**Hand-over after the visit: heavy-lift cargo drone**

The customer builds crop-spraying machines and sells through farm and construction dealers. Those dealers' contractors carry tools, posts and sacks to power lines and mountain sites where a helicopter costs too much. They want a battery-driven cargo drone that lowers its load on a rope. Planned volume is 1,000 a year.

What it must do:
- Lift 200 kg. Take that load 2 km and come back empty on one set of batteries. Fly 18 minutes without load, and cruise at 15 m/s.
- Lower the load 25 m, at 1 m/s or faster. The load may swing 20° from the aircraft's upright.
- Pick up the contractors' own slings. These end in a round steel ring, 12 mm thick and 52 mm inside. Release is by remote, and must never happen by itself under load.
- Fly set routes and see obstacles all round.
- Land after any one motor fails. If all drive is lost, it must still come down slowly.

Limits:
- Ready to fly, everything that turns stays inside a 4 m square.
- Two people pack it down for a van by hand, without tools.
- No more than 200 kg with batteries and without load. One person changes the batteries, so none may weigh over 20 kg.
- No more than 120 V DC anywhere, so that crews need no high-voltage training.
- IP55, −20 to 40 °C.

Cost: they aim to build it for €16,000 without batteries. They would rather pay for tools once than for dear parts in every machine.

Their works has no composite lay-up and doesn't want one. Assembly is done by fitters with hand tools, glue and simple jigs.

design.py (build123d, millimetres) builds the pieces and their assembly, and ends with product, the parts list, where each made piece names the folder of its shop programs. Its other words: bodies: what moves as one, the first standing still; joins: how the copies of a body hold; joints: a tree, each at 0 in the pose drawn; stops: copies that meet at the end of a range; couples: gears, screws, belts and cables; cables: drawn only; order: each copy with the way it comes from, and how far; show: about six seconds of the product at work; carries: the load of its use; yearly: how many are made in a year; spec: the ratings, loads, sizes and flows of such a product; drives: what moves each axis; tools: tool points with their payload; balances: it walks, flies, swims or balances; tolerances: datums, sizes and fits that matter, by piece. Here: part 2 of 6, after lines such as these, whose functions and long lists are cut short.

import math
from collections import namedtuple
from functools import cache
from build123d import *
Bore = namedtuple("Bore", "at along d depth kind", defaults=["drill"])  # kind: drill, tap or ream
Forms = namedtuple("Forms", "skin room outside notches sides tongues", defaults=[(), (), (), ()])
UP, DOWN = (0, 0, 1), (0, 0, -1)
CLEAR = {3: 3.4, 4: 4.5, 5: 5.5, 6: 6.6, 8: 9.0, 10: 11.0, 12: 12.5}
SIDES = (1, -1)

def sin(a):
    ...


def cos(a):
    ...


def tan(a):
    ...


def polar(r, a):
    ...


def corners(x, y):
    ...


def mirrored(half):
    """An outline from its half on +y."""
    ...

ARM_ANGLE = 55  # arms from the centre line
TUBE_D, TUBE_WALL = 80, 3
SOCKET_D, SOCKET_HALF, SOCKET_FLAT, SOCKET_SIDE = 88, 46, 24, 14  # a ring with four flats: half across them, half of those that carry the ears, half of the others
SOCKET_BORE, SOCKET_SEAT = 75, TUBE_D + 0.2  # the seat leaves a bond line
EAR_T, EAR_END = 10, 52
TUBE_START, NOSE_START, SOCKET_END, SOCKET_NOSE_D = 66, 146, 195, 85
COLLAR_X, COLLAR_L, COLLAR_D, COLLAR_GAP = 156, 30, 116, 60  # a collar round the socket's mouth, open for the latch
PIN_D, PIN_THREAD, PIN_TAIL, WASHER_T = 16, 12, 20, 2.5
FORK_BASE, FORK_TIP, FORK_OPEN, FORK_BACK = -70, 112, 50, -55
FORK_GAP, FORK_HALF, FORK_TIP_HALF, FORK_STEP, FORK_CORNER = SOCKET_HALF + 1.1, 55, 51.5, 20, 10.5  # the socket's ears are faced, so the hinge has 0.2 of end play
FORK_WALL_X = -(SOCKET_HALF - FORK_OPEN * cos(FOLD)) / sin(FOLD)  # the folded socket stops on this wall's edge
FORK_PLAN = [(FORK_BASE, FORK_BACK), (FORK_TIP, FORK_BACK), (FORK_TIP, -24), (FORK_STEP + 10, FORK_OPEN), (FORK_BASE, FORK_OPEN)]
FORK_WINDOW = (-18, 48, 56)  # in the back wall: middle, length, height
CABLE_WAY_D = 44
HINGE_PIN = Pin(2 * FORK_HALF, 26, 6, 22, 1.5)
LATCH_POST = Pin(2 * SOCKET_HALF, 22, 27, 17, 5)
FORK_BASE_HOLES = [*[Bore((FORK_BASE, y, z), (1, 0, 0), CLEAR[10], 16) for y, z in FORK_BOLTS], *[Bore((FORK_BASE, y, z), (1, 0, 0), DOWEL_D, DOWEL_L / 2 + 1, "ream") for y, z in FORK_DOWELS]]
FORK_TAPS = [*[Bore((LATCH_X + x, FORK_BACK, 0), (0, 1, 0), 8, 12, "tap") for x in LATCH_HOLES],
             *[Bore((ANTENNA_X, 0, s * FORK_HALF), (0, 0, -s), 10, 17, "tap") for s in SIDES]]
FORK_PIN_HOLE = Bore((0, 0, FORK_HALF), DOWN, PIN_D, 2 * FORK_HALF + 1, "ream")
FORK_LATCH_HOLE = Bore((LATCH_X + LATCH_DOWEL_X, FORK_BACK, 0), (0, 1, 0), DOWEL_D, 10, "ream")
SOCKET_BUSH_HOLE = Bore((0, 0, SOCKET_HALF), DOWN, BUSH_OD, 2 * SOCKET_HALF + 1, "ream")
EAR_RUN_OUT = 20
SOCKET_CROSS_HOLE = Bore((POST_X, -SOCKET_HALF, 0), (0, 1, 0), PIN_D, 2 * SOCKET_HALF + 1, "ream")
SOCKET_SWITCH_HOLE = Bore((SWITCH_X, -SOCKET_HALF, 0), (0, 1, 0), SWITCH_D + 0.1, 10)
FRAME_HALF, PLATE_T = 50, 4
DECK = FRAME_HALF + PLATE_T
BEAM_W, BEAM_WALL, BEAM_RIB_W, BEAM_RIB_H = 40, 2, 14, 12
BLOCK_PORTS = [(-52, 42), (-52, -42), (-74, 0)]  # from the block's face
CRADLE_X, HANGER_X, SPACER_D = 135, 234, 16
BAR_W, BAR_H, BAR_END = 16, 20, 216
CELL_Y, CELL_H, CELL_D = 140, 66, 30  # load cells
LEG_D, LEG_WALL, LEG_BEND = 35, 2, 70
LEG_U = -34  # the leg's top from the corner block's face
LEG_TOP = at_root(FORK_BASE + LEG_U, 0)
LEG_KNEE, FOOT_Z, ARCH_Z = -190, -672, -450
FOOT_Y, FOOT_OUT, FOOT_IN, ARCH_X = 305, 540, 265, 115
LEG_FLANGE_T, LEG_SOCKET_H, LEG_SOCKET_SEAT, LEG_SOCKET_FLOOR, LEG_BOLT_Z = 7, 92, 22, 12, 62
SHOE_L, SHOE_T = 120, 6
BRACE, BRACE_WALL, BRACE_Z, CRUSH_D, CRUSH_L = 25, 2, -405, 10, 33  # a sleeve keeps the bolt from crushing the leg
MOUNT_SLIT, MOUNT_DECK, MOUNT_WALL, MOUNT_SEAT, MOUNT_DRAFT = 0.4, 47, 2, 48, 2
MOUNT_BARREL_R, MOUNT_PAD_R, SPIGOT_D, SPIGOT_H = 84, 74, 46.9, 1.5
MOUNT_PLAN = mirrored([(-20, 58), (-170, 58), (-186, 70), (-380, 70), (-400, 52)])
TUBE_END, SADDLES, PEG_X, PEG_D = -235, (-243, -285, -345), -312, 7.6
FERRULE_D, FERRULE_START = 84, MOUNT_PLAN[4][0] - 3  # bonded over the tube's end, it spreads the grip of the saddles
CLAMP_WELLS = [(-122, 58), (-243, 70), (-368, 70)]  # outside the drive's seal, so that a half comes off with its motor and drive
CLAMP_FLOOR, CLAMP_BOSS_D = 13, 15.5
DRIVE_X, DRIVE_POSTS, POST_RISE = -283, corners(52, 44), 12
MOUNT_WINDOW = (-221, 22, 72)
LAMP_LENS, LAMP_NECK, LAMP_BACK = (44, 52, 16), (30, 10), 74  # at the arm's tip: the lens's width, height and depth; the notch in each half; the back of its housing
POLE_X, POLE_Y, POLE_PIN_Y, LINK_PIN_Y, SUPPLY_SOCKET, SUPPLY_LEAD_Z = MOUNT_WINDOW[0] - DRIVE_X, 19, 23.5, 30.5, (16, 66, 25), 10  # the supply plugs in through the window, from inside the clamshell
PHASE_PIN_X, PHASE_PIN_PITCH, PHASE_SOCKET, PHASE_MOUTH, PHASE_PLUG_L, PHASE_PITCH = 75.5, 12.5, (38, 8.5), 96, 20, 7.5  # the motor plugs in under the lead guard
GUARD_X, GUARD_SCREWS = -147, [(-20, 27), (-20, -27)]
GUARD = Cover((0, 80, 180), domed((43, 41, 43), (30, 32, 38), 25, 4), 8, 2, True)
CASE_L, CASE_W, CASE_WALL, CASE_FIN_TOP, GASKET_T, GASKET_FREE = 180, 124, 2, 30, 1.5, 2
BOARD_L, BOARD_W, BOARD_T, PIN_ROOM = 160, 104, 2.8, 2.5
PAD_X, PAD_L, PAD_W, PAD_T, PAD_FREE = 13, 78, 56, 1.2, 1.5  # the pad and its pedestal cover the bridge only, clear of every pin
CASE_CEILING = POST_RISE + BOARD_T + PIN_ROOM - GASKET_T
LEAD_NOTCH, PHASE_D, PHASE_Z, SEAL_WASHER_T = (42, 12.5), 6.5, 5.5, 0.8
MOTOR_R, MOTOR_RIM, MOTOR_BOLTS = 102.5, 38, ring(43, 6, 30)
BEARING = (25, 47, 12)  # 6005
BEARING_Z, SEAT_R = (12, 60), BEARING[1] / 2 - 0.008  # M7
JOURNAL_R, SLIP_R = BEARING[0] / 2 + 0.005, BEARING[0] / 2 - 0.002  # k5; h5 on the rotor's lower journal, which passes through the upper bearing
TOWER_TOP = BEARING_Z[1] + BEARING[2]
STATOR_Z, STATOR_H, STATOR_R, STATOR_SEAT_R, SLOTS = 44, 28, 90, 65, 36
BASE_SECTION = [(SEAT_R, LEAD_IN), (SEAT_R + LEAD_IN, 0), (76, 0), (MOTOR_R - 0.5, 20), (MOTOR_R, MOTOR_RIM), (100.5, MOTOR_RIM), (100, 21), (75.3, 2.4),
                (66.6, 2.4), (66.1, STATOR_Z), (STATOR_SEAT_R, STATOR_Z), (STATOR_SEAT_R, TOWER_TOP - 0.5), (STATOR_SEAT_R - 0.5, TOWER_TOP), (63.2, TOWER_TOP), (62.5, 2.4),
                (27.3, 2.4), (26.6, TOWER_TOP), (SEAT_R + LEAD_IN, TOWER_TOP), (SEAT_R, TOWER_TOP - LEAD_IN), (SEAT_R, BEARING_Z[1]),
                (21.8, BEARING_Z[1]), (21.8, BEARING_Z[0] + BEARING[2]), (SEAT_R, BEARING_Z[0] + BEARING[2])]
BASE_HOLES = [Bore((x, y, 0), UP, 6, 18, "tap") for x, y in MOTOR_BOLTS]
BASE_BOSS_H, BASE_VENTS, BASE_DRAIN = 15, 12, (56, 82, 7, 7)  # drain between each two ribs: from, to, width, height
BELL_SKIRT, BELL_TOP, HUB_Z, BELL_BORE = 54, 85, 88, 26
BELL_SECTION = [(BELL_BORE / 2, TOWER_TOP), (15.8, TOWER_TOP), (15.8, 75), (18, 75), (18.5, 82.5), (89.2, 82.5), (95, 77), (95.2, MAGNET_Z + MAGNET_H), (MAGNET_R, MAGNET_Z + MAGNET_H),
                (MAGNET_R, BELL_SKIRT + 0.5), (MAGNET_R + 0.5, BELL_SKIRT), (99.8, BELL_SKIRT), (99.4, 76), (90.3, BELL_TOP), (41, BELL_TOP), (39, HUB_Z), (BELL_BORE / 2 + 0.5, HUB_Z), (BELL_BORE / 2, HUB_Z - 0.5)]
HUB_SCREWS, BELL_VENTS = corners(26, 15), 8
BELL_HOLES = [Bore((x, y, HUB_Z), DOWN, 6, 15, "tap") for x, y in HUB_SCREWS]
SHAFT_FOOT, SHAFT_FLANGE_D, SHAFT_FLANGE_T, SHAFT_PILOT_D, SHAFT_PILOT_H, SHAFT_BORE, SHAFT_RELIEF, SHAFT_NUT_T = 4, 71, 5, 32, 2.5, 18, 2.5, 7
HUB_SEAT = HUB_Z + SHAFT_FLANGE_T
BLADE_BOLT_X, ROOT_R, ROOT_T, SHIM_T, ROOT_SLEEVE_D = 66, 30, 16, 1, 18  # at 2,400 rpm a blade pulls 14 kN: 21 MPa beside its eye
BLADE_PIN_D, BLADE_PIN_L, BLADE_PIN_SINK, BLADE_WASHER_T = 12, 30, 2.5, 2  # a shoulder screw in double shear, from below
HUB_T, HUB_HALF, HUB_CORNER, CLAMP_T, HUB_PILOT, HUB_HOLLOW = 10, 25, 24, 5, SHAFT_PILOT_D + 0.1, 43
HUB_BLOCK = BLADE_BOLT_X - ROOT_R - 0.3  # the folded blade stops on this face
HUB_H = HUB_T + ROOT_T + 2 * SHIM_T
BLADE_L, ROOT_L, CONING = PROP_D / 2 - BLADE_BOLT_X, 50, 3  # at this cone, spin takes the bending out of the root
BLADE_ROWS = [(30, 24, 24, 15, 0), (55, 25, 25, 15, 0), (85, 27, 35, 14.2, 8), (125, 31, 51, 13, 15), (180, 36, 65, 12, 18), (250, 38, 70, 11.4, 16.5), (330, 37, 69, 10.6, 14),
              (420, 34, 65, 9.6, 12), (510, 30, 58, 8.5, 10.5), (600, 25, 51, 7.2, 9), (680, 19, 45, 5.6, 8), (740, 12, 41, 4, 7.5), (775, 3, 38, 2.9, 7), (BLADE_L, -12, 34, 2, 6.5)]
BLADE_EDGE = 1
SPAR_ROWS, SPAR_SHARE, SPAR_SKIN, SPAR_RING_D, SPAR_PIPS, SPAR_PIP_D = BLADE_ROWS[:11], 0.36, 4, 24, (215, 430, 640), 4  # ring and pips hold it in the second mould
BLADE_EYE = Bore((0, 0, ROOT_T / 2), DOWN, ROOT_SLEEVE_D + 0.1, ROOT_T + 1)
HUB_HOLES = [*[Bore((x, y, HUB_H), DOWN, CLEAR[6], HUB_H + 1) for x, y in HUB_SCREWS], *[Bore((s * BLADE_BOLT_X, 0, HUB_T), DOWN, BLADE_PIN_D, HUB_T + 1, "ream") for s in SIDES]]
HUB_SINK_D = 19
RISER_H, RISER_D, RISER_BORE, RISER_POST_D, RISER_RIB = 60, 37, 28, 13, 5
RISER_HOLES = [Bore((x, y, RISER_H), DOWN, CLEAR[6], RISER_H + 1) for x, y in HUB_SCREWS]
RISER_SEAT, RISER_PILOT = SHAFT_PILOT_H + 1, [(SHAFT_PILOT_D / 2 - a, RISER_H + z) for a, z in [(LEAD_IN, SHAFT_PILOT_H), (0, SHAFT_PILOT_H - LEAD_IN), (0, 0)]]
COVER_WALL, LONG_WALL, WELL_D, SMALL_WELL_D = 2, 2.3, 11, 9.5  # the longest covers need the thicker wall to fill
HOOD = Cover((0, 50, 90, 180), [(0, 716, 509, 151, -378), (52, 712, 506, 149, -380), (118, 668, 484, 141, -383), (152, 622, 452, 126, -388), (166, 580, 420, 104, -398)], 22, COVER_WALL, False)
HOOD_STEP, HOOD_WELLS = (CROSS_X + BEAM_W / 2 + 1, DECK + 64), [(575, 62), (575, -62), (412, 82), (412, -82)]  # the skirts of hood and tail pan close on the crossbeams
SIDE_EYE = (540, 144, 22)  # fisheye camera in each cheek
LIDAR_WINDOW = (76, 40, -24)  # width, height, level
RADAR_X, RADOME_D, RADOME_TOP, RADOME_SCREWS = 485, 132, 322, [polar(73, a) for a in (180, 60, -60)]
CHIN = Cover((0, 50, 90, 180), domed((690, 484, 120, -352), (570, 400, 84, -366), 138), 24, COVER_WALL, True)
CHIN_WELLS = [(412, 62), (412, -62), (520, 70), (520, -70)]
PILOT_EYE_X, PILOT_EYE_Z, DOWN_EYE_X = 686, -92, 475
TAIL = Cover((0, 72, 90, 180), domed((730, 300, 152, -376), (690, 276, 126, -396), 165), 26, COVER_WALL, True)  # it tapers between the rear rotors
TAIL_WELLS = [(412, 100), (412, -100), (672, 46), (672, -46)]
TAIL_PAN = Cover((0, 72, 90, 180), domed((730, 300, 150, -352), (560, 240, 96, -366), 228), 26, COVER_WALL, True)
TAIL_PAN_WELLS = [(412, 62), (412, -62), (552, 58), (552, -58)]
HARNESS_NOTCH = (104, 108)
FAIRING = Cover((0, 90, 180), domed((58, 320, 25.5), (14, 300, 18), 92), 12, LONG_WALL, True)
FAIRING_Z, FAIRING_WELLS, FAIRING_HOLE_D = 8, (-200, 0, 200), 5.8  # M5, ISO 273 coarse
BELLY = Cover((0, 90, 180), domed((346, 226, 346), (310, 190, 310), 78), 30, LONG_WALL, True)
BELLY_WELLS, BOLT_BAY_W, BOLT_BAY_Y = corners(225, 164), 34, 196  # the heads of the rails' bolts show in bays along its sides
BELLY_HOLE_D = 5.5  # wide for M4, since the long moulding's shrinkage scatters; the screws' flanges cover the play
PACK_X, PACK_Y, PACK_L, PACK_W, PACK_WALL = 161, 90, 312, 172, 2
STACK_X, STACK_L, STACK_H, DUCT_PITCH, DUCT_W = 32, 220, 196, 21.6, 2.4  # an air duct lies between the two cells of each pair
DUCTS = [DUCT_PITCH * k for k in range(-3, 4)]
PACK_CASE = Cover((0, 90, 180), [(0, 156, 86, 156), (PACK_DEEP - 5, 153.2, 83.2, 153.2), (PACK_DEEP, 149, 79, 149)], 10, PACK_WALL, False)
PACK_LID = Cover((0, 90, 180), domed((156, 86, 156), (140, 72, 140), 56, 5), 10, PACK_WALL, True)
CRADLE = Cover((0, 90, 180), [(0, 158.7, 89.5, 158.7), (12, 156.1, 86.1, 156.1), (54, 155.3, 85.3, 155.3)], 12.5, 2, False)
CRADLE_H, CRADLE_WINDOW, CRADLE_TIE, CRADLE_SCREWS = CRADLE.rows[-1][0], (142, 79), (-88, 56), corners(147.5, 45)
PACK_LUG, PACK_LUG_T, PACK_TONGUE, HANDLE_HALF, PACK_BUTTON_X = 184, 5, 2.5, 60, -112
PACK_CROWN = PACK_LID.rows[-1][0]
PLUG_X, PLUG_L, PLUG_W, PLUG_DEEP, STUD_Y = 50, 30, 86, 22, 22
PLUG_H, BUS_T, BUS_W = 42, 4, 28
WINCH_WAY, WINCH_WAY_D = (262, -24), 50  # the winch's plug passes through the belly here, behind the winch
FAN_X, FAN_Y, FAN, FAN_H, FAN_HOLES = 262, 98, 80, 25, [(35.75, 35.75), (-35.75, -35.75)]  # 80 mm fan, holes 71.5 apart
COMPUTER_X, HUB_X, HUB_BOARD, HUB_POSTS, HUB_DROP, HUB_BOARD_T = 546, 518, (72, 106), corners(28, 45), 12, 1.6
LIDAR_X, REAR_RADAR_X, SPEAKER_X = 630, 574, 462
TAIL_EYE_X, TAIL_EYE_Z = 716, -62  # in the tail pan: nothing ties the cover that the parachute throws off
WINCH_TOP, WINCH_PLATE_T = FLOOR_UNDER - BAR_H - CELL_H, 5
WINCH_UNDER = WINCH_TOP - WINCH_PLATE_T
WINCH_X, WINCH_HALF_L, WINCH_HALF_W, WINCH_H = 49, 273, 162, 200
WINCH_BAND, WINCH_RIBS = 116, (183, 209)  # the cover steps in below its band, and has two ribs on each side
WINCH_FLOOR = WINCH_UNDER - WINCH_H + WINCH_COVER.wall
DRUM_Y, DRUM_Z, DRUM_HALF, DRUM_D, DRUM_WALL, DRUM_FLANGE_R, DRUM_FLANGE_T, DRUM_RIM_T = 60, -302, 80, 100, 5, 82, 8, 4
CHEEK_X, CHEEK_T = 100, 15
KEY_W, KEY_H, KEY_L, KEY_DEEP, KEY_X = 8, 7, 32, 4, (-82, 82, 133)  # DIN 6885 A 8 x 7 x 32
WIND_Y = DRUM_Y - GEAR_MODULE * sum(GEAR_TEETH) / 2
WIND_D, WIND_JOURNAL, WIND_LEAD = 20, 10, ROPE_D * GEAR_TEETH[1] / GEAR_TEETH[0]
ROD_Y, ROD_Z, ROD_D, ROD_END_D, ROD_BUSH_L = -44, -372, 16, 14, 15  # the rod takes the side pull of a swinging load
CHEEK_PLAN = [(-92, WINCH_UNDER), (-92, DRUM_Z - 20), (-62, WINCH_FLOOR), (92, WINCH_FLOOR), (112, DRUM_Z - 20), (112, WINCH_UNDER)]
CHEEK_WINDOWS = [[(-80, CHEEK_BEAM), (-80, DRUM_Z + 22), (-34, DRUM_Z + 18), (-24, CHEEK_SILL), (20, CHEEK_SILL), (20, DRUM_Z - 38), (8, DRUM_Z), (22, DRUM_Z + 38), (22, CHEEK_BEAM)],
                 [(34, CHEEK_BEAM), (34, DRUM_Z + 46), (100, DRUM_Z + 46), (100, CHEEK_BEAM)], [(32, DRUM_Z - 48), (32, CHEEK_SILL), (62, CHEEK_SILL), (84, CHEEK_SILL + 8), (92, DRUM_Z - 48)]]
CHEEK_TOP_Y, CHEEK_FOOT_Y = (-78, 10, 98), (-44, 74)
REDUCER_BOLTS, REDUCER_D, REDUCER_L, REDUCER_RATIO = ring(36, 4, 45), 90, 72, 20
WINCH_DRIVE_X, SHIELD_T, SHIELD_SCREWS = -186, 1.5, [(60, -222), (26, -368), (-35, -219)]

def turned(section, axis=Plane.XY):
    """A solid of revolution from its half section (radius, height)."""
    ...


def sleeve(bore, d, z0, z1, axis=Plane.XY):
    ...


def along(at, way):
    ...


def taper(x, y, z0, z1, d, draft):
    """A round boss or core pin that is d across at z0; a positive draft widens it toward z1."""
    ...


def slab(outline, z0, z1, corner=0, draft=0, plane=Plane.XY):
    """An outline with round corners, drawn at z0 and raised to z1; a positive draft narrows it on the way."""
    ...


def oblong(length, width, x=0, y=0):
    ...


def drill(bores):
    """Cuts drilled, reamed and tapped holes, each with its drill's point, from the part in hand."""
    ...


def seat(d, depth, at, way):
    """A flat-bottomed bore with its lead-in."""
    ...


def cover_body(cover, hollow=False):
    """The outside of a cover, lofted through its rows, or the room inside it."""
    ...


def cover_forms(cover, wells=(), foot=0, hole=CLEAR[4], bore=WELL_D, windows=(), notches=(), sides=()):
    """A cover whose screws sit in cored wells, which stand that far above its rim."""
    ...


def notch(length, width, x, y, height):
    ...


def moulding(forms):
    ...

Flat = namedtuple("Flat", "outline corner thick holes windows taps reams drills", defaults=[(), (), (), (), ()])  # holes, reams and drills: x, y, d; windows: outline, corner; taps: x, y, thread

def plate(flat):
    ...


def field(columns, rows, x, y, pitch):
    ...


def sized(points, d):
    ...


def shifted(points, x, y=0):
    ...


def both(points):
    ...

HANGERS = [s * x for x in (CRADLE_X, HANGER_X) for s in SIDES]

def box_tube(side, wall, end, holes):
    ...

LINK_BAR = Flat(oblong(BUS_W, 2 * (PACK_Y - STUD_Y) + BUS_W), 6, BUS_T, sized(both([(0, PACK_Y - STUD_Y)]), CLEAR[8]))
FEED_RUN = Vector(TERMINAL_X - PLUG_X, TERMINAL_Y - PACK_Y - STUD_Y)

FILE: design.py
FEED_BAR = Flat(oblong(FEED_RUN.length + BUS_W, BUS_W, FEED_RUN.length / 2), 6, BUS_T, [(0, 0, CLEAR[8]), (FEED_RUN.length, 0, CLEAR[8])])


def make_link_bar():
    return plate(LINK_BAR)


def make_feed_bar():
    return plate(FEED_BAR)


# ================================================================ landing gear
def leg_y(z):
    return LEG_TOP[1] + (FOOT_Y - LEG_TOP[1]) * (z - LEG_KNEE) / (FOOT_Z - LEG_KNEE)


LEG_HALF = [(*LEG_TOP, -DECK - LEG_SOCKET_FLOOR), (*LEG_TOP, LEG_KNEE), (FOOT_OUT, FOOT_Y, FOOT_Z), (FOOT_IN, FOOT_Y, FOOT_Z), (ARCH_X, leg_y(ARCH_Z), ARCH_Z)]
LEG_PATH = [Vector(p) for p in [*LEG_HALF, *[(-x, y, z) for x, y, z in reversed(LEG_HALF)]]]
LEG_SLOPE = math.degrees(math.atan2(FOOT_OUT - LEG_TOP[0], LEG_KNEE - FOOT_Z))
BRACE_AT = LEG_PATH[1] + (LEG_PATH[2] - LEG_PATH[1]) * ((BRACE_Z - LEG_KNEE) / (FOOT_Z - LEG_KNEE))
BRACE_WAY = Vector(cos(LEG_SLOPE), 0, sin(LEG_SLOPE))
LEG_BOLT_WAY = Vector(-sin(ARM_ANGLE), cos(ARM_ANGLE), 0)
LEG_HOLES = [Bore(Vector(s * p.X, p.Y, p.Z) - Vector(s * w.X, w.Y, w.Z) * (LEG_D / 2), Vector(s * w.X, w.Y, w.Z), CLEAR[6], LEG_D + 1)
             for p, w in [(Vector(*LEG_TOP, -DECK - LEG_BOLT_Z), LEG_BOLT_WAY), (BRACE_AT, BRACE_WAY)] for s in SIDES]
LEG_HOLES += [Bore(hole.at + hole.along * LEG_D, -hole.along, CRUSH_D + 0.5, 5) for hole in LEG_HOLES[2:]]
CRUSH_FOOT = LEG_D / 2 - math.sqrt((LEG_D / 2 - LEG_WALL) ** 2 - (CRUSH_D / 2) ** 2)  # where the sleeve meets the leg's inner wall


def make_leg():
    with BuildPart() as leg:
        with BuildLine() as path:
            for k, corner in enumerate(LEG_PATH[1:-1]):
                back, ahead = (LEG_PATH[k] - corner).normalized(), (LEG_PATH[k + 2] - corner).normalized()
                lead = LEG_BEND * tan((180 - back.get_angle(ahead)) / 2)
                Line(end if k else LEG_PATH[0], corner + back * lead)
                end = corner + ahead * lead
                TangentArc(corner + back * lead, end, tangent=-back)
            Line(end, LEG_PATH[-1])
        with BuildSketch(along(LEG_PATH[0], DOWN)):
            Circle(LEG_D / 2)
            Circle(LEG_D / 2 - LEG_WALL, mode=Mode.SUBTRACT)
        sweep(path=path.wire())
        drill(LEG_HOLES)
    return leg.part


LEG_PORTS = [(u - LEG_U, v) for u, v in BLOCK_PORTS]
LEG_FLANGE = mirrored([(31, 20), (-10, 55), (-30, 55), (-53, 10)])
LEG_BORE = LEG_D + 1  # a jig holds both sockets while the leg's bare ends are bonded in; the bond line takes up what the bends stray
LEG_SOCKET_HOLES = [*[Bore((x, y, LEG_FLANGE_T), DOWN, CLEAR[8], LEG_FLANGE_T + 1) for x, y in LEG_PORTS], Bore((0, -LEG_SOCKET_SEAT, LEG_BOLT_Z), (0, 1, 0), CLEAR[6], 2 * LEG_SOCKET_SEAT + 1)]
LEG_SPOT_D = 14


def leg_socket_forging():
    """z points down from the frame plate."""
    with BuildPart() as forging:
        add(slab(LEG_FLANGE, 0, LEG_FLANGE_T, 9, 3))
        add(turned([(0, 0), (28, 0), (28, LEG_FLANGE_T), (25.5, LEG_FLANGE_T + 5), (21.5, LEG_SOCKET_H), (0, LEG_SOCKET_H)]))
    return forging.part


def make_leg_socket():
    with BuildPart() as socket:
        add(leg_socket_forging())
        add(seat(LEG_BORE, LEG_SOCKET_H - LEG_SOCKET_FLOOR, (0, 0, LEG_SOCKET_H), DOWN), mode=Mode.SUBTRACT)
        for s in SIDES:  # spot faces for the cross bolt
            add(sleeve(0, LEG_SPOT_D, LEG_SOCKET_SEAT, 30, along((0, 0, LEG_BOLT_Z), (0, s, 0))), mode=Mode.SUBTRACT)
        drill(LEG_SOCKET_HOLES)
    return socket.part


BRACE_END = round(BRACE_AT.Y + 22)
BRACE_HOLES = [*[Bore((s * BRACE_AT.Y, -side * BRACE / 2, 0), (0, side, 0), d, BRACE_WALL + 1) for s in SIDES for side, d in zip(SIDES, (16, CLEAR[6]))],  # a socket reaches the nut
               *[Bore((s * 30, 0, side * BRACE / 2), (0, 0, -side), d, BRACE_WALL + 1) for s in SIDES for side, d in zip(SIDES, (10, CLEAR[5]))]]


def make_leg_brace():
    return box_tube(BRACE, BRACE_WALL, BRACE_END, BRACE_HOLES)


def make_foot_pad():
    with BuildPart() as pad:
        add(sleeve(LEG_D, LEG_D + 2 * SHOE_T, -SHOE_L / 2, SHOE_L / 2, Plane.YZ))
        split(bisect_by=Plane.XY, keep=Keep.BOTTOM)
    return pad.part


# ================================================================ arm hinge
def fork_plan():
    with BuildSketch() as plan:
        Polygon(*FORK_PLAN, align=None)
        fillet(plan.vertices().filter_by(lambda v: v.X > 0 and v.Y > FORK_BACK), 20)
    return plan.sketch


def make_hinge_fork():
    with BuildPart() as fork:
        extrude(fork_plan(), FORK_HALF, both=True)
        add(slab(oblong(300, 2 * FORK_GAP, FORK_WALL_X + 150), -FORK_OPEN - 1, SOCKET_HALF, FORK_CORNER, plane=Plane.XZ), mode=Mode.SUBTRACT)
        for s in SIDES:  # the cheeks are thinner beyond the pin
            add(slab(oblong(200, 200, FORK_STEP + 100), s * FORK_TIP_HALF, s * (FORK_HALF + 1)), mode=Mode.SUBTRACT)
        add(sleeve(0, CABLE_WAY_D, FORK_BASE, FORK_WALL_X + 1, Plane.YZ), mode=Mode.SUBTRACT)
        add(slab(oblong(*FORK_WINDOW[1:], FORK_WINDOW[0]), SOCKET_HALF - 1, 1 - FORK_BACK, FORK_CORNER, plane=Plane.XZ), mode=Mode.SUBTRACT)
        drill([FORK_PIN_HOLE, FORK_LATCH_HOLE, *FORK_BASE_HOLES, *FORK_TAPS])
    return fork.part


SOCKET_FLATS = [oblong(2 * SOCKET_FLAT, 2 * SOCKET_HALF), oblong(2 * SOCKET_HALF, 2 * SOCKET_SIDE)]
SOCKET_INSIDE = [(SOCKET_SEAT / 2 + 1, SOCKET_END), (SOCKET_SEAT / 2, SOCKET_END - 1), (SOCKET_SEAT / 2, TUBE_START), (SOCKET_BORE / 2, TUBE_START)]
SOCKET_NOSE = [(SOCKET_NOSE_D / 2, SOCKET_END), (SOCKET_D / 2 - 0.5, NOSE_START + 8), (SOCKET_HALF + 7, NOSE_START)]


def make_arm_socket():
    with BuildPart() as socket:
        add([sleeve(0, SOCKET_D, -SOCKET_FLAT, SOCKET_END, Plane.YZ), *[slab(flats, -SOCKET_FLAT, SOCKET_END, plane=Plane.YZ) for flats in SOCKET_FLATS]])
        add(turned([(0, SOCKET_END), *SOCKET_INSIDE, (SOCKET_BORE / 2, -30), (0, -30)], Plane.YZ), mode=Mode.SUBTRACT)
        add(turned([*SOCKET_NOSE, (SOCKET_HALF + 7, SOCKET_END)], Plane.YZ), mode=Mode.SUBTRACT)
        add(slab(oblong(200, 2 * (SOCKET_HALF - EAR_T), EAR_END - 100), -SOCKET_HALF, SOCKET_HALF, FORK_CORNER, plane=Plane.XZ), mode=Mode.SUBTRACT)
        for s in SIDES:  # the ears end round
            with BuildSketch(Plane.XY.offset(s * SOCKET_HALF)):
                Rectangle(40, 4 * SOCKET_HALF, align=(Align.MAX, Align.CENTER))
                Circle(SOCKET_FLAT, mode=Mode.SUBTRACT)
                with Locations((0, SOCKET_FLAT + EAR_RUN_OUT), (0, -SOCKET_FLAT - EAR_RUN_OUT)):
                    SlotOverall(2 * (EAR_END - SOCKET_FLAT), 2 * EAR_RUN_OUT)
            extrude(amount=-s * (EAR_T + 1), mode=Mode.SUBTRACT)
        drill([SOCKET_BUSH_HOLE, SOCKET_CROSS_HOLE, SOCKET_SWITCH_HOLE])
    return socket.part


@cache
def collar_forms():
    """A channel that opens toward the hinge, and is bonded on the socket's nose; its z runs along the arm."""
    (tip_r, tip_x), (root_r, root_x) = SOCKET_NOSE[:2]
    foot, head = [root_r + 0.05 + (tip_r - root_r) * (x - root_x) / (tip_x - root_x) for x in (COLLAR_X, COLLAR_X + COLLAR_L)]

    def drum(inset):
        with BuildPart() as part:
            add(taper(0, 0, 0, COLLAR_L - inset, COLLAR_D - 2 * inset, -3))
            fillet(part.faces().sort_by(Axis.Z)[-1].edges(), 8 - inset)
        return part.part

    bore, hub = [turned([(0, 0), (foot + wall, 0), (head + wall, COLLAR_L), (0, COLLAR_L)]) for wall in (0, COVER_WALL)]
    hub += taper(0, 0, 0, COLLAR_L, 2 * (foot + COVER_WALL), 0.6)
    gap = slab(oblong(COLLAR_D / 2, COLLAR_GAP + 2, -COLLAR_D / 2), 0, COLLAR_L, 0, 1)
    return Forms(drum(0), drum(COVER_WALL) - hub, [], [bore + gap])


def make_socket_collar():
    return moulding(collar_forms())


PIN_R, PIN_RELIEF, PIN_SHORT = PIN_D / 2 - 0.02, 3, 0.5  # the shank ends short of its grip, so that the nut clamps the work


def pin_section(pin):
    tip, shoulder, head, thread = -pin.grip - PIN_TAIL, PIN_SHORT - pin.grip, pin.head_d / 2, PIN_THREAD / 2
    return [(0, tip), (thread - 1.2, tip), (thread, tip + 1.2), (thread, shoulder - PIN_RELIEF), (4.8, shoulder - PIN_RELIEF), (4.8, shoulder),
            (PIN_R - 0.5, shoulder), (PIN_R, shoulder + 1), (PIN_R, 0), (head, 0), (head, pin.head_h - 1), (head - 1, pin.head_h), (0, pin.head_h)]


def headed_pin(pin):
    with BuildPart() as part:
        add(turned(pin_section(pin)))
        for s in SIDES:  # spanner flats
            add(slab(oblong(40, 10, 0, s * (pin.flats / 2 + 5)), pin.flat_z, pin.head_h + 1), mode=Mode.SUBTRACT)
    return part.part


def make_hinge_pin():
    return headed_pin(HINGE_PIN)


def make_latch_post():
    return headed_pin(LATCH_POST)


# ================================================================ motor mount, drive case, lead guard
def mount_body(inset, z0):
    with BuildPart() as body:
        with BuildSketch(Plane.XY.offset(z0)) as plan:
            Circle(MOUNT_BARREL_R)
            Polygon(*MOUNT_PLAN[::-1], align=None)
            fillet(plan.vertices().filter_by(lambda v: v.X < -30), 14)
            offset(amount=(MOUNT_SLIT - z0) * tan(MOUNT_DRAFT) - inset)
        extrude(amount=MOUNT_DECK - inset - z0, taper=MOUNT_DRAFT)
        fillet(body.faces().sort_by(Axis.Z)[-1].edges(), 6 - inset)
    return body.part


MOUNT_BOSS_Z = MOUNT_SEAT - 6
MOUNT_HOLES = [*[Bore((x, y, MOUNT_SEAT), DOWN, CLEAR[6], 8) for x, y in MOTOR_BOLTS],
               *[Bore((x, y, MOUNT_SLIT), UP, CLEAR[6], CLAMP_FLOOR + 1) for x, y in CLAMP_WELLS], *[Bore((x, -y, MOUNT_SLIT), UP, 6, CLAMP_FLOOR + 2, "tap") for x, y in CLAMP_WELLS],
               *[Bore((DRIVE_X + x, y, MOUNT_DECK + POST_RISE), DOWN, 4, 10, "tap") for x, y in DRIVE_POSTS], *[Bore((GUARD_X + x, y, MOUNT_DECK), DOWN, 4, 8, "tap") for x, y in GUARD_SCREWS]]


@cache
def mount_forms(stock=0):
    """Half of the clamshell that grips the arm tube; the other half is the same piece turned over."""
    under = MOUNT_DECK - 1
    with BuildPart() as skin:
        add(mount_body(0, MOUNT_SLIT))
        add(taper(0, 0, MOUNT_SEAT + stock, under, 2 * MOUNT_PAD_R, 10))
        add(taper(0, 0, MOUNT_SEAT + SPIGOT_H, under, SPIGOT_D + 2 * stock, 0))  # pilots the motor and covers its lower bearing
        for x, y in DRIVE_POSTS:
            add(taper(DRIVE_X + x, y, MOUNT_DECK + POST_RISE, under, 8, 3))
        for x, y in both(CLAMP_WELLS):
            add(taper(x, y, MOUNT_SLIT, CLAMP_FLOOR, CLAMP_BOSS_D, -2))
    with BuildPart() as room:
        add(mount_body(MOUNT_WALL, -1))
        for x in SADDLES:
            add(slab(oblong(3, 150, x), MOUNT_SLIT, under, 0, -1), mode=Mode.SUBTRACT)
        for x, y in both(CLAMP_WELLS):
            add(taper(x, y, MOUNT_SLIT, under, CLAMP_BOSS_D, 1.5), mode=Mode.SUBTRACT)
        for angle in (0, 60, 120):  # ribs under the motor's seat
            add(slab(oblong(2 * MOUNT_BARREL_R - 6, 2.4), MOUNT_DECK - 14, under, 0, -1.5).rotate(Axis.Z, angle), mode=Mode.SUBTRACT)
        for x, y in MOTOR_BOLTS:
            add(taper(x, y, MOUNT_BOSS_Z, under, 14, 10), mode=Mode.SUBTRACT)
        for x, y in GUARD_SCREWS:
            add(taper(GUARD_X + x, y, MOUNT_DECK - 6, under, 8, 5), mode=Mode.SUBTRACT)
        add(sleeve(0, FERRULE_D, FERRULE_START - 2, TUBE_END, Plane.YZ) & slab(oblong(900, 100), -1, MOUNT_DECK))
        add(taper(PEG_X, 0, TUBE_D / 2 - 6, under, PEG_D - 0.6, 2), mode=Mode.SUBTRACT)  # keys the mount to the ferrule
    wells = [taper(x, y, CLAMP_FLOOR, MOUNT_DECK + 1, 11, 1.5) for x, y in both(CLAMP_WELLS)]
    window = slab(oblong(*MOUNT_WINDOW[1:], MOUNT_WINDOW[0]), MOUNT_DECK - 4, MOUNT_DECK + 1, 4, -3)
    return Forms(skin.part, room.part, [*wells, window], [notch(20, LAMP_NECK[0], MOUNT_BARREL_R - 2, 0, LAMP_NECK[1])])


def make_mount_half():
    with BuildPart() as half:
        add(moulding(mount_forms()))
        drill(MOUNT_HOLES)
    return half.part


FERRULE_HOLES = [Bore((PEG_X, 0, s * FERRULE_D / 2), (0, 0, -s), PEG_D, 4) for s in SIDES]


def make_tube_ferrule():
    with BuildPart() as ferrule:
        add(sleeve(SOCKET_SEAT, FERRULE_D, FERRULE_START, TUBE_END, Plane.YZ))
        drill(FERRULE_HOLES)
    return ferrule.part


CASE_TOP = CASE_CEILING + CASE_WALL


@cache
def case_forms():
    """The finned lid of a motor drive; the flight computer has the same."""
    with BuildPart() as skin:
        add(slab(oblong(CASE_L, CASE_W), 0, CASE_TOP, 12, 3))
        fillet(skin.faces().sort_by(Axis.Z)[-1].edges(), 3)
        for k in range(-6, 7):
            length = CASE_L - 22 if abs(k) < 5 else 2 * DRIVE_POSTS[0][0] - 22
            add(slab(oblong(length, 1.8, 0, k * 8.5), CASE_FIN_TOP, CASE_TOP - 1, 0, -3))
    with BuildPart() as room:
        add(slab(oblong(CASE_L - 2 * CASE_WALL, CASE_W - 2 * CASE_WALL), -1, CASE_CEILING, 12 - CASE_WALL, 3))
        for x, y in DRIVE_POSTS:
            add(taper(x, y, CASE_CEILING - PIN_ROOM, CASE_CEILING + 1, 9, 5), mode=Mode.SUBTRACT)
        add(slab(oblong(PAD_L, PAD_W, PAD_X), CASE_CEILING - PIN_ROOM + PAD_T, CASE_CEILING + 1, 4, -10), mode=Mode.SUBTRACT)
    holes = [taper(x, y, CASE_CEILING - PIN_ROOM - 1, CASE_TOP + 1, CLEAR[4], 2) for x, y in DRIVE_POSTS]
    return Forms(skin.part, room.part, holes, [notch(10, LEAD_NOTCH[0], CASE_L / 2 - 2, 0, LEAD_NOTCH[1])])


def make_drive_case():
    return moulding(case_forms())


CASE_GASKET = Flat(oblong(CASE_L + 1, CASE_W + 1), 12.5, GASKET_FREE, [], [(oblong(CASE_L - 9, CASE_W - 9), 7.5)])
THERMAL_PAD = Flat(oblong(PAD_L + 2, PAD_W + 2, PAD_X), 4, PAD_FREE)
CONTROL_BOARD = Flat(oblong(BOARD_L, BOARD_W), 5, BOARD_T, sized(DRIVE_POSTS, 4.3))
# each pole of the drive's two sockets stands on twelve pins
SUPPLY_PINS = [sized(field(4, 3, POLE_X + 2, s * POLE_PIN_Y, 3), 1.8) for s in (-1, 1)]
LINK_PINS = [(POLE_X + x, LINK_PIN_Y, 1) for x in (2.5, 5.5)]
PHASE_PINS = [sized(field(3, 4, PHASE_PIN_X, k * PHASE_PIN_PITCH, 2.6), 1.6) for k in (1, 0, -1)]
DRIVE_BOARD = CONTROL_BOARD._replace(holes=[*CONTROL_BOARD.holes, *LINK_PINS, *[pin for pole in (*SUPPLY_PINS, *PHASE_PINS) for pin in pole]])
POWER_HUB = Flat(oblong(*HUB_BOARD), 5, HUB_BOARD_T, sized(HUB_POSTS, 4.3))


def make_case_gasket():
    return plate(CASE_GASKET)


def make_thermal_pad():
    return plate(THERMAL_PAD)


def make_drive_board():
    return plate(DRIVE_BOARD)


def make_flight_board():
    return plate(CONTROL_BOARD)


def make_hub_board():
    return plate(POWER_HUB)


@cache
def guard_forms():
    return cover_forms(GUARD, GUARD_SCREWS, bore=SMALL_WELL_D, notches=[notch(24, 4 * PHASE_PITCH, 42, 0, POST_RISE + 1), notch(24, PHASE_SOCKET[0] + 1, -42, 0, POST_RISE + 1)])


def make_lead_guard():
    return moulding(guard_forms())


# ================================================================ motor
def sector(r0, r1, angle, middle=0):
    return [polar(r0, middle - angle / 2), polar(r1, middle - angle / 2), polar(r1, middle + angle / 2), polar(r0, middle + angle / 2)]


def base_vents():
    """Vents round the rim, and drains that pass under the stator's seat."""
    start, end, width, height = BASE_DRAIN
    drains = [slab(oblong(end - start, width, (start + end) / 2), -1, height, 2, 2).rotate(Axis.Z, 60 * k) for k in range(6)]
    return [*[slab(sector(79, 97, 21, 360 * k / BASE_VENTS), -1, 23, 3, 2) for k in range(BASE_VENTS)], *drains]

def ribbed_base(section):
    with BuildPart() as base:
        add(turned(section))
        for k, (x, y) in enumerate(MOTOR_BOLTS):
            add(slab(oblong(38, 2, 45), STATOR_Z - 4, 2, 0, -0.8).rotate(Axis.Z, 30 + 60 * k))
            add(taper(x, y, BASE_BOSS_H, 2, 12, 2))
    return base.part


def make_motor_base():
    with BuildPart() as base:
        add(ribbed_base(BASE_SECTION))
        add(base_vents(), mode=Mode.SUBTRACT)
        drill(BASE_HOLES)
    return base.part


def bell_vents():
    return [slab(sector(50, 88, 33, 360 * (k + 0.5) / BELL_VENTS), BELL_TOP + 1, BELL_TOP - 4, 5, 3) for k in range(BELL_VENTS)]


def ribbed_bell(section):
    with BuildPart() as bell:
        add(turned(section))
        for x, y in HUB_SCREWS:
            add(taper(x, y, BELL_TOP - 10, BELL_TOP - 2, 11, 3))
        for k in range(BELL_VENTS):  # spokes that stiffen the cap and pump air through the windings
            add(slab(oblong(52, 2.4, 65), BELL_TOP - 6.5, BELL_TOP - 2, 0, -3).rotate(Axis.Z, 360 * k / BELL_VENTS))
    return bell.part


def make_rotor_bell():
    with BuildPart() as bell:
        add(ribbed_bell(BELL_SECTION))
        add(bell_vents(), mode=Mode.SUBTRACT)
        drill(BELL_HOLES)
    return bell.part


SHAFT_R, SHAFT_TOP, THREAD_END, SPACER_Z = BEARING[0] / 2, HUB_SEAT + SHAFT_PILOT_H, BEARING_Z[0] + 0.5, BEARING_Z[0] + BEARING[2]
SHAFT_THREAD = [(SHAFT_R - 1, SHAFT_FOOT), (SHAFT_R, SHAFT_FOOT + 1), (SHAFT_R, THREAD_END), (SHAFT_R - 1.1, THREAD_END), (SHAFT_R - 1.1, THREAD_END + SHAFT_RELIEF)]
SHAFT_SEATS = [(SLIP_R, THREAD_END + SHAFT_RELIEF), (SLIP_R, BEARING_Z[1] - 2), (JOURNAL_R, BEARING_Z[1] - 1), (JOURNAL_R, TOWER_TOP + 0.5), (BELL_BORE / 2 + 0.025, TOWER_TOP + 2), (BELL_BORE / 2 + 0.025, HUB_Z)]
SHAFT_HEAD = [(SHAFT_FLANGE_D / 2, HUB_Z), (SHAFT_FLANGE_D / 2, HUB_SEAT), (SHAFT_PILOT_D / 2, HUB_SEAT), (SHAFT_PILOT_D / 2, SHAFT_TOP - 0.5), (SHAFT_PILOT_D / 2 - 0.5, SHAFT_TOP)]
SHAFT_HOLLOW = Bore((0, 0, SHAFT_FOOT), UP, SHAFT_BORE, HUB_Z - SHAFT_FOOT - 1)  # blind, so that no rain runs through
SHAFT_HOLES = [Bore((x, y, HUB_SEAT), DOWN, CLEAR[6], SHAFT_FLANGE_T + 1) for x, y in HUB_SCREWS]


def make_rotor_shaft():
    with BuildPart() as shaft:
        add(turned([(0, SHAFT_FOOT), *SHAFT_THREAD, *SHAFT_SEATS, *SHAFT_HEAD, (0, SHAFT_TOP)]))
        drill([SHAFT_HOLLOW, *SHAFT_HOLES])
    return shaft.part


# ================================================================ propeller
HUB_PLAN = oblong(2 * (BLADE_BOLT_X + HUB_HALF), 2 * HUB_HALF)
BLADE_CLAMP = Flat(HUB_PLAN, HUB_CORNER, CLAMP_T, sized(HUB_SCREWS, CLEAR[6]), reams=[(s * BLADE_BOLT_X, 0, BLADE_PIN_D) for s in SIDES])


def make_blade_hub():
    with BuildPart() as hub:
        add(slab(HUB_PLAN, 0, HUB_T, HUB_CORNER))
        add(slab(oblong(2 * HUB_BLOCK, 2 * HUB_HALF), HUB_T, HUB_H))
        add(seat(HUB_PILOT, HUB_H, (0, 0, 0), UP), mode=Mode.SUBTRACT)
        add(sleeve(0, HUB_HOLLOW, SHAFT_PILOT_H + 1, HUB_H), mode=Mode.SUBTRACT)
        add([taper(s * BLADE_BOLT_X, 0, 0, BLADE_PIN_SINK, HUB_SINK_D, 0) for s in SIDES], mode=Mode.SUBTRACT)
        drill(HUB_HOLES)
    return hub.part


def make_blade_clamp():
    return plate(BLADE_CLAMP)


def riser_section():
    with BuildSketch() as section:
        Circle(RISER_D / 2)
        with Locations(*HUB_SCREWS):
            Circle(RISER_POST_D / 2)
        for x, y in HUB_SCREWS[:2]:
            Rectangle(2 * math.hypot(x, y), RISER_RIB, rotation=math.degrees(math.atan2(y, x)))
        fillet(section.vertices().filter_by(lambda v: abs(v.Y) > 1 and all(abs(v.Y - y) > 0.01 for _, y in HUB_SCREWS)), 2)
        Circle(RISER_BORE / 2, mode=Mode.SUBTRACT)
    return section.sketch


def make_hub_riser():
    """It takes the shaft's pilot in its foot, and repeats it for the hub."""
    with BuildPart() as riser:
        extrude(riser_section(), RISER_H)
        add(turned([*RISER_PILOT, (RISER_BORE / 2, RISER_H), (RISER_BORE / 2, RISER_H + SHAFT_PILOT_H)]))
        add(seat(HUB_PILOT, RISER_SEAT, (0, 0, 0), UP), mode=Mode.SUBTRACT)
        drill(RISER_HOLES)
    return riser.part


def chord_ends(row, hand):
    """Leading and trailing edge of a station; hand 1 turns anticlockwise, seen from above."""
    x, ahead, behind, _, pitch = row
    rise = max(x - BLADE_ROWS[1][0], 0) * tan(CONING)
    return Vector(x, hand * ahead, rise + ahead * tan(pitch)), Vector(x, -hand * behind, rise - behind * tan(pitch))


def aerofoil(row, hand, spar):
    nose, tail = chord_ends(row, hand)
    wing = min(max((row[0] - BLADE_ROWS[1][0]) / 90, 0), 1)  # the oval shank flows into a cambered section
    start, end, thick = (0.08 - 0.03 * wing, 0.92 - 0.2 * wing, SPAR_SHARE * row[3]) if spar else (0, 1, row[3])
    faces = []
    for side in SIDES:
        points = []
        for k in range(11):
            u = (1 - cos(18 * k)) / 2
            full = (1 - wing) * 2 * math.sqrt(u * (1 - u)) + wing * 3.08 * math.sqrt(u) * (1 - u) ** 1.5
            t = start + (end - start) * u
            camber = wing * 0.03 * (row[1] + row[2]) * 4 * t * (1 - t)
            points.append(nose + (tail - nose) * t + Vector(0, 0, camber + side * (BLADE_EDGE + (thick - BLADE_EDGE) * full) / 2))
        faces.append(Edge.make_spline(points, parameters=list(range(11))))
    return Wire([faces[0], Edge.make_line(faces[0] @ 1, faces[1] @ 1), faces[1], Edge.make_line(faces[1] @ 0, faces[0] @ 0)])


def blade_loft(hand, spar=False):
    return Solid.make_loft([aerofoil(row, hand, spar) for row in (SPAR_ROWS if spar else BLADE_ROWS)])


def blade_root(inset, thick):
    with BuildPart() as part:
        with BuildSketch() as root:
            Circle(ROOT_R - inset)
            Rectangle(ROOT_L - inset, 2 * (ROOT_R - inset), align=(Align.MIN, Align.CENTER))
            fillet(root.vertices().group_by(Axis.X)[-1], 12 - inset)
        extrude(amount=thick / 2, both=True, taper=2)
    return part.part


def spar_pips():
    return [taper(x, 0, -ROOT_T, 3 * ROOT_T, SPAR_PIP_D, 0) for x in SPAR_PIPS]


def spar_body(hand):
    with BuildPart() as part:
        with BuildSketch():
            Circle(SPAR_RING_D / 2)
        extrude(amount=ROOT_T / 2, both=True, taper=2)
        add([blade_root(SPAR_SKIN, SPAR_SHARE * ROOT_T), blade_loft(hand, spar=True)])
    return part.part


def spar_moulding(hand):
    with BuildPart() as part:
        add([spar_body(hand), *[pip & blade_loft(hand) for pip in spar_pips()]])
        Cylinder(ROOT_SLEEVE_D / 2 - 0.5, 2 * ROOT_T, mode=Mode.SUBTRACT)
    return part.part


def spar(hand):
    with BuildPart() as part:
        add(spar_moulding(hand))
        drill([BLADE_EYE])
    return part.part


def make_ccw_spar():
    return spar(1)


def make_cw_spar():
    return spar(-1)


def blade_moulding(hand):
    return blade_root(0, ROOT_T) + blade_loft(hand)


def blade(hand):
    with BuildPart() as part:
        add(blade_moulding(hand))
        add([spar_body(hand), *spar_pips()], mode=Mode.SUBTRACT)
    return part.part


def make_ccw_blade():
    return blade(1)


def make_cw_blade():
    return blade(-1)


# ================================================================ covers
def side_window(at, way, d, deep=14):
    """A round opening that a slide forms, and the way that the slide leaves."""
    return turned([(0, -deep), (d / 2, -deep), (d / 2 + (deep + 400) * tan(0.6), 400), (0, 400)], along(at, way)), way


def roof_hole(cover, x, y, d):
    return taper(x, y, cover.rows[-1][0] - cover.wall - 1, cover.rows[-1][0] + 1, d, 1)


@cache
def hood_forms():
    x, y, z = SIDE_EYE
    eyes = [side_window((x, s * y, DECK + z), (0, s, 0), 50) for s in SIDES]
    lidar = slab(oblong(*LIDAR_WINDOW[:2], 0, DECK + LIDAR_WINDOW[2]), 700, 800, 10, -1, Plane.YZ)
    return cover_forms(HOOD, HOOD_WELLS, 2 * DECK, windows=[roof_hole(HOOD, RADAR_X, 0, RADOME_D + 1)], notches=[notch(200, 400, HOOD_STEP[0] - 100, 0, HOOD_STEP[1])], sides=[*eyes, (lidar, (1, 0, 0))])


def make_hood():
    return moulding(hood_forms())


RADOME_H = RADOME_TOP - DECK


@cache
def radome_forms():
    def cup(inset, z0):
        with BuildPart() as part:
            add(taper(0, 0, z0, RADOME_H - inset, RADOME_D - 2 * inset, -0.8))
            fillet(part.faces().sort_by(Axis.Z)[-1].edges(), 16 - inset)
        return part.part

    skin = cup(0, 0).fuse(*[slab(oblong(24, 16, 69), 0, 3, 5, 2).rotate(Axis.Z, math.degrees(math.atan2(y, x))) for x, y in RADOME_SCREWS])
    return Forms(skin, cup(COVER_WALL, -1), [taper(x, y, -1, 4, CLEAR[4], 1) for x, y in RADOME_SCREWS])


def make_radome():
    return moulding(radome_forms())


def harness_notch(rim=0):
    return notch(60, HARNESS_NOTCH[0], 350, 0, rim + HARNESS_NOTCH[1])


@cache
def chin_forms():
    eye = side_window((PILOT_EYE_X, 0, -PILOT_EYE_Z - DECK), (1, 0, 0), 34, 16)
    return cover_forms(CHIN, CHIN_WELLS, windows=[roof_hole(CHIN, DOWN_EYE_X, 0, 60)], notches=[harness_notch()], sides=[eye])


def make_chin():
    return moulding(chin_forms())


@cache
def tail_forms():
    return cover_forms(TAIL, TAIL_WELLS, notches=[notch(190, 400, 400, 0, 10)])


def make_tail_cover():
    return moulding(tail_forms())


@cache
def tail_pan_forms():
    top = TAIL_PAN.rows[-1][0]
    grille = [slab(oblong(5, 60, SPEAKER_X + 11 * k), top - 4, top + 1, 2, -2) for k in range(-2, 3)]
    eye = side_window((TAIL_EYE_X, 0, DECK - TAIL_EYE_Z), (1, 0, 0), 26)
    return cover_forms(TAIL_PAN, TAIL_PAN_WELLS, 2 * DECK, windows=grille, notches=[harness_notch(2 * DECK), notch(200, 400, HOOD_STEP[0] - 100, 0, 2 * DECK + 18)], sides=[eye])


def make_tail_pan():
    return moulding(tail_pan_forms())


@cache
def fairing_forms():
    """x points outboard from the beam's middle."""
    ends = [notch(BEAM_W + 1, 30, 0, s * 318, DECK + 1 - FAIRING_Z) for s in SIDES]
    return cover_forms(FAIRING, [(0, y) for y in FAIRING_WELLS], FRAME_HALF - FAIRING_Z, FAIRING_HOLE_D, notches=ends)


def make_side_fairing():
    return moulding(fairing_forms())


@cache
def belly_forms():
    top = BELLY.rows[-1][0]
    vents = [slab(oblong(6, 70, x + 13 * k, y), top - 4, top + 1, 2, -2) for x, y in corners(FAN_X, FAN_Y) for k in range(-2, 3)]
    holes = [roof_hole(BELLY, x, y, d) for x, y, d in [*sized(corners(CRADLE_X, CELL_Y), CELL_D + 4), (-WINCH_WAY[0], WINCH_WAY[1], WINCH_WAY_D)]]
    bays, walls = [[slab(oblong(BOLT_BAY_W + 2 * wall, 80 + 2 * wall, x, y), -1, top + 1, 5 + wall, -1) for x, y in both([(x, BOLT_BAY_Y + 40) for x in HANGERS])] for wall in (0, BELLY.wall)]
    notches = [*[notch(40, HARNESS_NOTCH[0], s * 345, 0, 48) for s in SIDES], *[notch(BAR_W + 1, 16, x, y, BAR_H + 0.5) for x, y in corners(CRADLE_X, BOLT_BAY_Y)]]
    forms = cover_forms(BELLY, BELLY_WELLS, hole=BELLY_HOLE_D, windows=[*vents, *holes, *bays], notches=notches)
    return forms._replace(room=forms.room.cut(*walls))


def make_belly_cover():
    return moulding(belly_forms())


# ================================================================ pack
def pack_rim(inset, z0, z1, draft):
    """The lid's tongue and the case's step, which locate the two for gluing."""
    return slab(oblong(PACK_L - 2 * inset, PACK_W - 2 * inset), z0, z1, PACK_CASE.corner - inset, draft)


@cache
def pack_case_forms():
    top = PACK_CASE.rows[-1][0]
    slots = [*[oblong(96, 5, STACK_X + s * 54, y) for y in DUCTS for s in SIDES], *[oblong(44, 5, PLUG_X - PACK_X, s * y) for y in (56, 66) for s in SIDES]]  # under the ducts, and under the manager's fins
    windows = [slab(oblong(PLUG_L + 0.4, PLUG_W + 0.4, PLUG_X - PACK_X), top - 4, top + 1, 3, -1), *[slab(slot, top - 4, top + 1, 2, -2) for slot in slots]]
    return cover_forms(PACK_CASE, windows=windows, notches=[pack_rim(PACK_WALL / 2 - 0.05, -0.5, PACK_TONGUE + 0.2, 1)])


def make_pack_case():
    return moulding(pack_case_forms())


@cache
def pack_lid_forms():
    lug = slab(oblong(48, 36, PACK_LUG - 10), 0, PACK_LUG_T, 12, 2)
    holes = [taper(PACK_LUG, 0, -1, PACK_LUG_T + 1, 8, 1), *[roof_hole(PACK_LID, x, 0, d) for x, d in [(HANDLE_HALF, CLEAR[6]), (-HANDLE_HALF, CLEAR[6]), (PACK_BUTTON_X, 14)]]]
    holes += [slab(oblong(76, 6, x, s * y), PACK_CROWN - 4, PACK_CROWN + 1, 2, -2) for x in (-86, 0, 86) for y in (32, 44, 56) for s in SIDES]  # the air leaves here
    return Forms(cover_body(PACK_LID).fuse(lug), cover_body(PACK_LID, True), holes, tongues=[pack_rim(PACK_WALL / 2, 0, -PACK_TONGUE, 1) - pack_rim(PACK_WALL - 0.05, 0, -PACK_TONGUE, -0.5)])


def make_pack_lid():
    return moulding(pack_lid_forms())


@cache
def cradle_forms():
    """Its floor is open over the plug and over the fan."""
    (x, y), holes = CRADLE_WINDOW, [roof_hole(CRADLE, a, b, CLEAR[4]) for a, b in CRADLE_SCREWS]
    windows = [slab(oblong(b - a, 2 * y, (a + b) / 2), CRADLE_H - 3, CRADLE_H + 1, 6, -2) for a, b in zip((-x, CRADLE_TIE[1]), (CRADLE_TIE[0], x))]
    return cover_forms(CRADLE, windows=[*windows, *holes])


def make_pack_cradle():
    return moulding(cradle_forms())


HANDLE_PLATE = Flat(oblong(170, 44), 10, 3, [(s * HANDLE_HALF, 0, CLEAR[6]) for s in SIDES])  # spreads the handle's pull under the lid
PACK_RETAINER = Flat(oblong(88, 82), 12, 4, [(0, 0, CLEAR[6])])  # holds down the four inner corners


def make_handle_plate():
    return plate(HANDLE_PLATE)


def make_pack_retainer():
    return plate(PACK_RETAINER)


# ================================================================ winch
CHEEK_MID = CHEEK_X + CHEEK_T / 2
CHEEK_TOP_SCREWS = [(s * CHEEK_MID, y) for s in SIDES for y in CHEEK_TOP_Y]
CHEEK_FOOT_SCREWS = [(s * CHEEK_MID, y) for s in SIDES for y in CHEEK_FOOT_Y]
WINCH_DRIVE_SCREWS = [(WINCH_DRIVE_X, 60), (WINCH_DRIVE_X, -60)]
WINCH_PLATE = Flat(oblong(2 * WINCH_HALF_L, 2 * WINCH_HALF_W, WINCH_X), 28, WINCH_PLATE_T,
                   [*sized(corners(CRADLE_X, CELL_Y), CLEAR[10]), *sized(CHEEK_TOP_SCREWS, CLEAR[6]), *sized(WINCH_DRIVE_SCREWS, CLEAR[5])],
                   [(oblong(176, 284), 24), (oblong(152, 132, 232, -80), 20), *[(oblong(50, 54, WINCH_DRIVE_X, s * 119), 14) for s in SIDES]])  # it roofs motor and drive


def make_winch_plate():
    return plate(WINCH_PLATE)


CHEEK_AXES = ((DRUM_Y, DRUM_Z), (WIND_Y, DRUM_Z), (ROD_Y, ROD_Z))
CHEEK_LIP_D, WIND_BUSH_OD = 42, 12
CHEEK_EDGE_HOLES = [*[Bore((y, WINCH_UNDER, CHEEK_T / 2), (0, -1, 0), 6, 17, "tap") for y in CHEEK_TOP_Y], *[Bore((y, WINCH_FLOOR, CHEEK_T / 2), (0, 1, 0), 5, 12, "tap") for y in CHEEK_FOOT_Y]]
CHEEK = Flat(CHEEK_PLAN, 5, CHEEK_T, [], [(window, 9) for window in CHEEK_WINDOWS])


def cheek_holes(front):
    z, way = (0, UP) if front else (CHEEK_T, DOWN)
    bolts = [Bore((x, y, z), way, CLEAR[8], CHEEK_T + 1) for x, y in shifted(REDUCER_BOLTS, *CHEEK_AXES[0]) if front]
    shield = [Bore((x, y, 0), UP, 4, 9, "tap") for x, y in SHIELD_SCREWS if not front]
    return [*[Bore((x, y, z), way, d, CHEEK_T + 1, "ream") for (x, y), d in zip(CHEEK_AXES[1:], (WIND_BUSH_OD, ROD_END_D))], *bolts, *shield]


def cheek(front):
    """Its x and y are the aircraft's y and z; the bearing goes in from the drum's side."""
    with BuildPart() as part:
        add(plate(CHEEK))
        with Locations((*CHEEK_AXES[0], CHEEK_T)):
            Hole(CHEEK_LIP_D / 2)
        add(seat(2 * SEAT_R, BEARING[2], (*CHEEK_AXES[0], 0 if front else CHEEK_T), UP if front else DOWN), mode=Mode.SUBTRACT)
        drill([*CHEEK_EDGE_HOLES, *cheek_holes(front)])
    return part.part


def make_front_cheek():
    return cheek(True)


def make_rear_cheek():
    return cheek(False)


# A bulkhead across the cover keeps fingers that enter by the rope's slot from the gears.
SHIELD_HALF = [(WINCH_HALF_W - inset, WINCH_UNDER - drop) for inset, drop in [(5, 1), (9, WINCH_BAND - 10), (13, 150), (22, 182), (39, 195)]]
MOTOR_LEAD_Y, MOTOR_LEAD_Z, CUTTER_LEAD = (124, 134), -232, (-135, -226)
GEAR_SHIELD = Flat([*SHIELD_HALF, *[(-y, z) for y, z in SHIELD_HALF[::-1]]][::-1], 4, SHIELD_T,
                   [*sized(SHIELD_SCREWS, CLEAR[4]), (*CHEEK_AXES[0], BEARING[0] + 2), (*CHEEK_AXES[1], WIND_JOURNAL + 2), (*CUTTER_LEAD, 7)], [(oblong(26, 11, sum(MOTOR_LEAD_Y) / 2, MOTOR_LEAD_Z), 4)])


def make_gear_shield():
    return plate(GEAR_SHIELD)


KEYWAY_TO = SHAFT_R + KEY_H - KEY_DEEP + 0.3
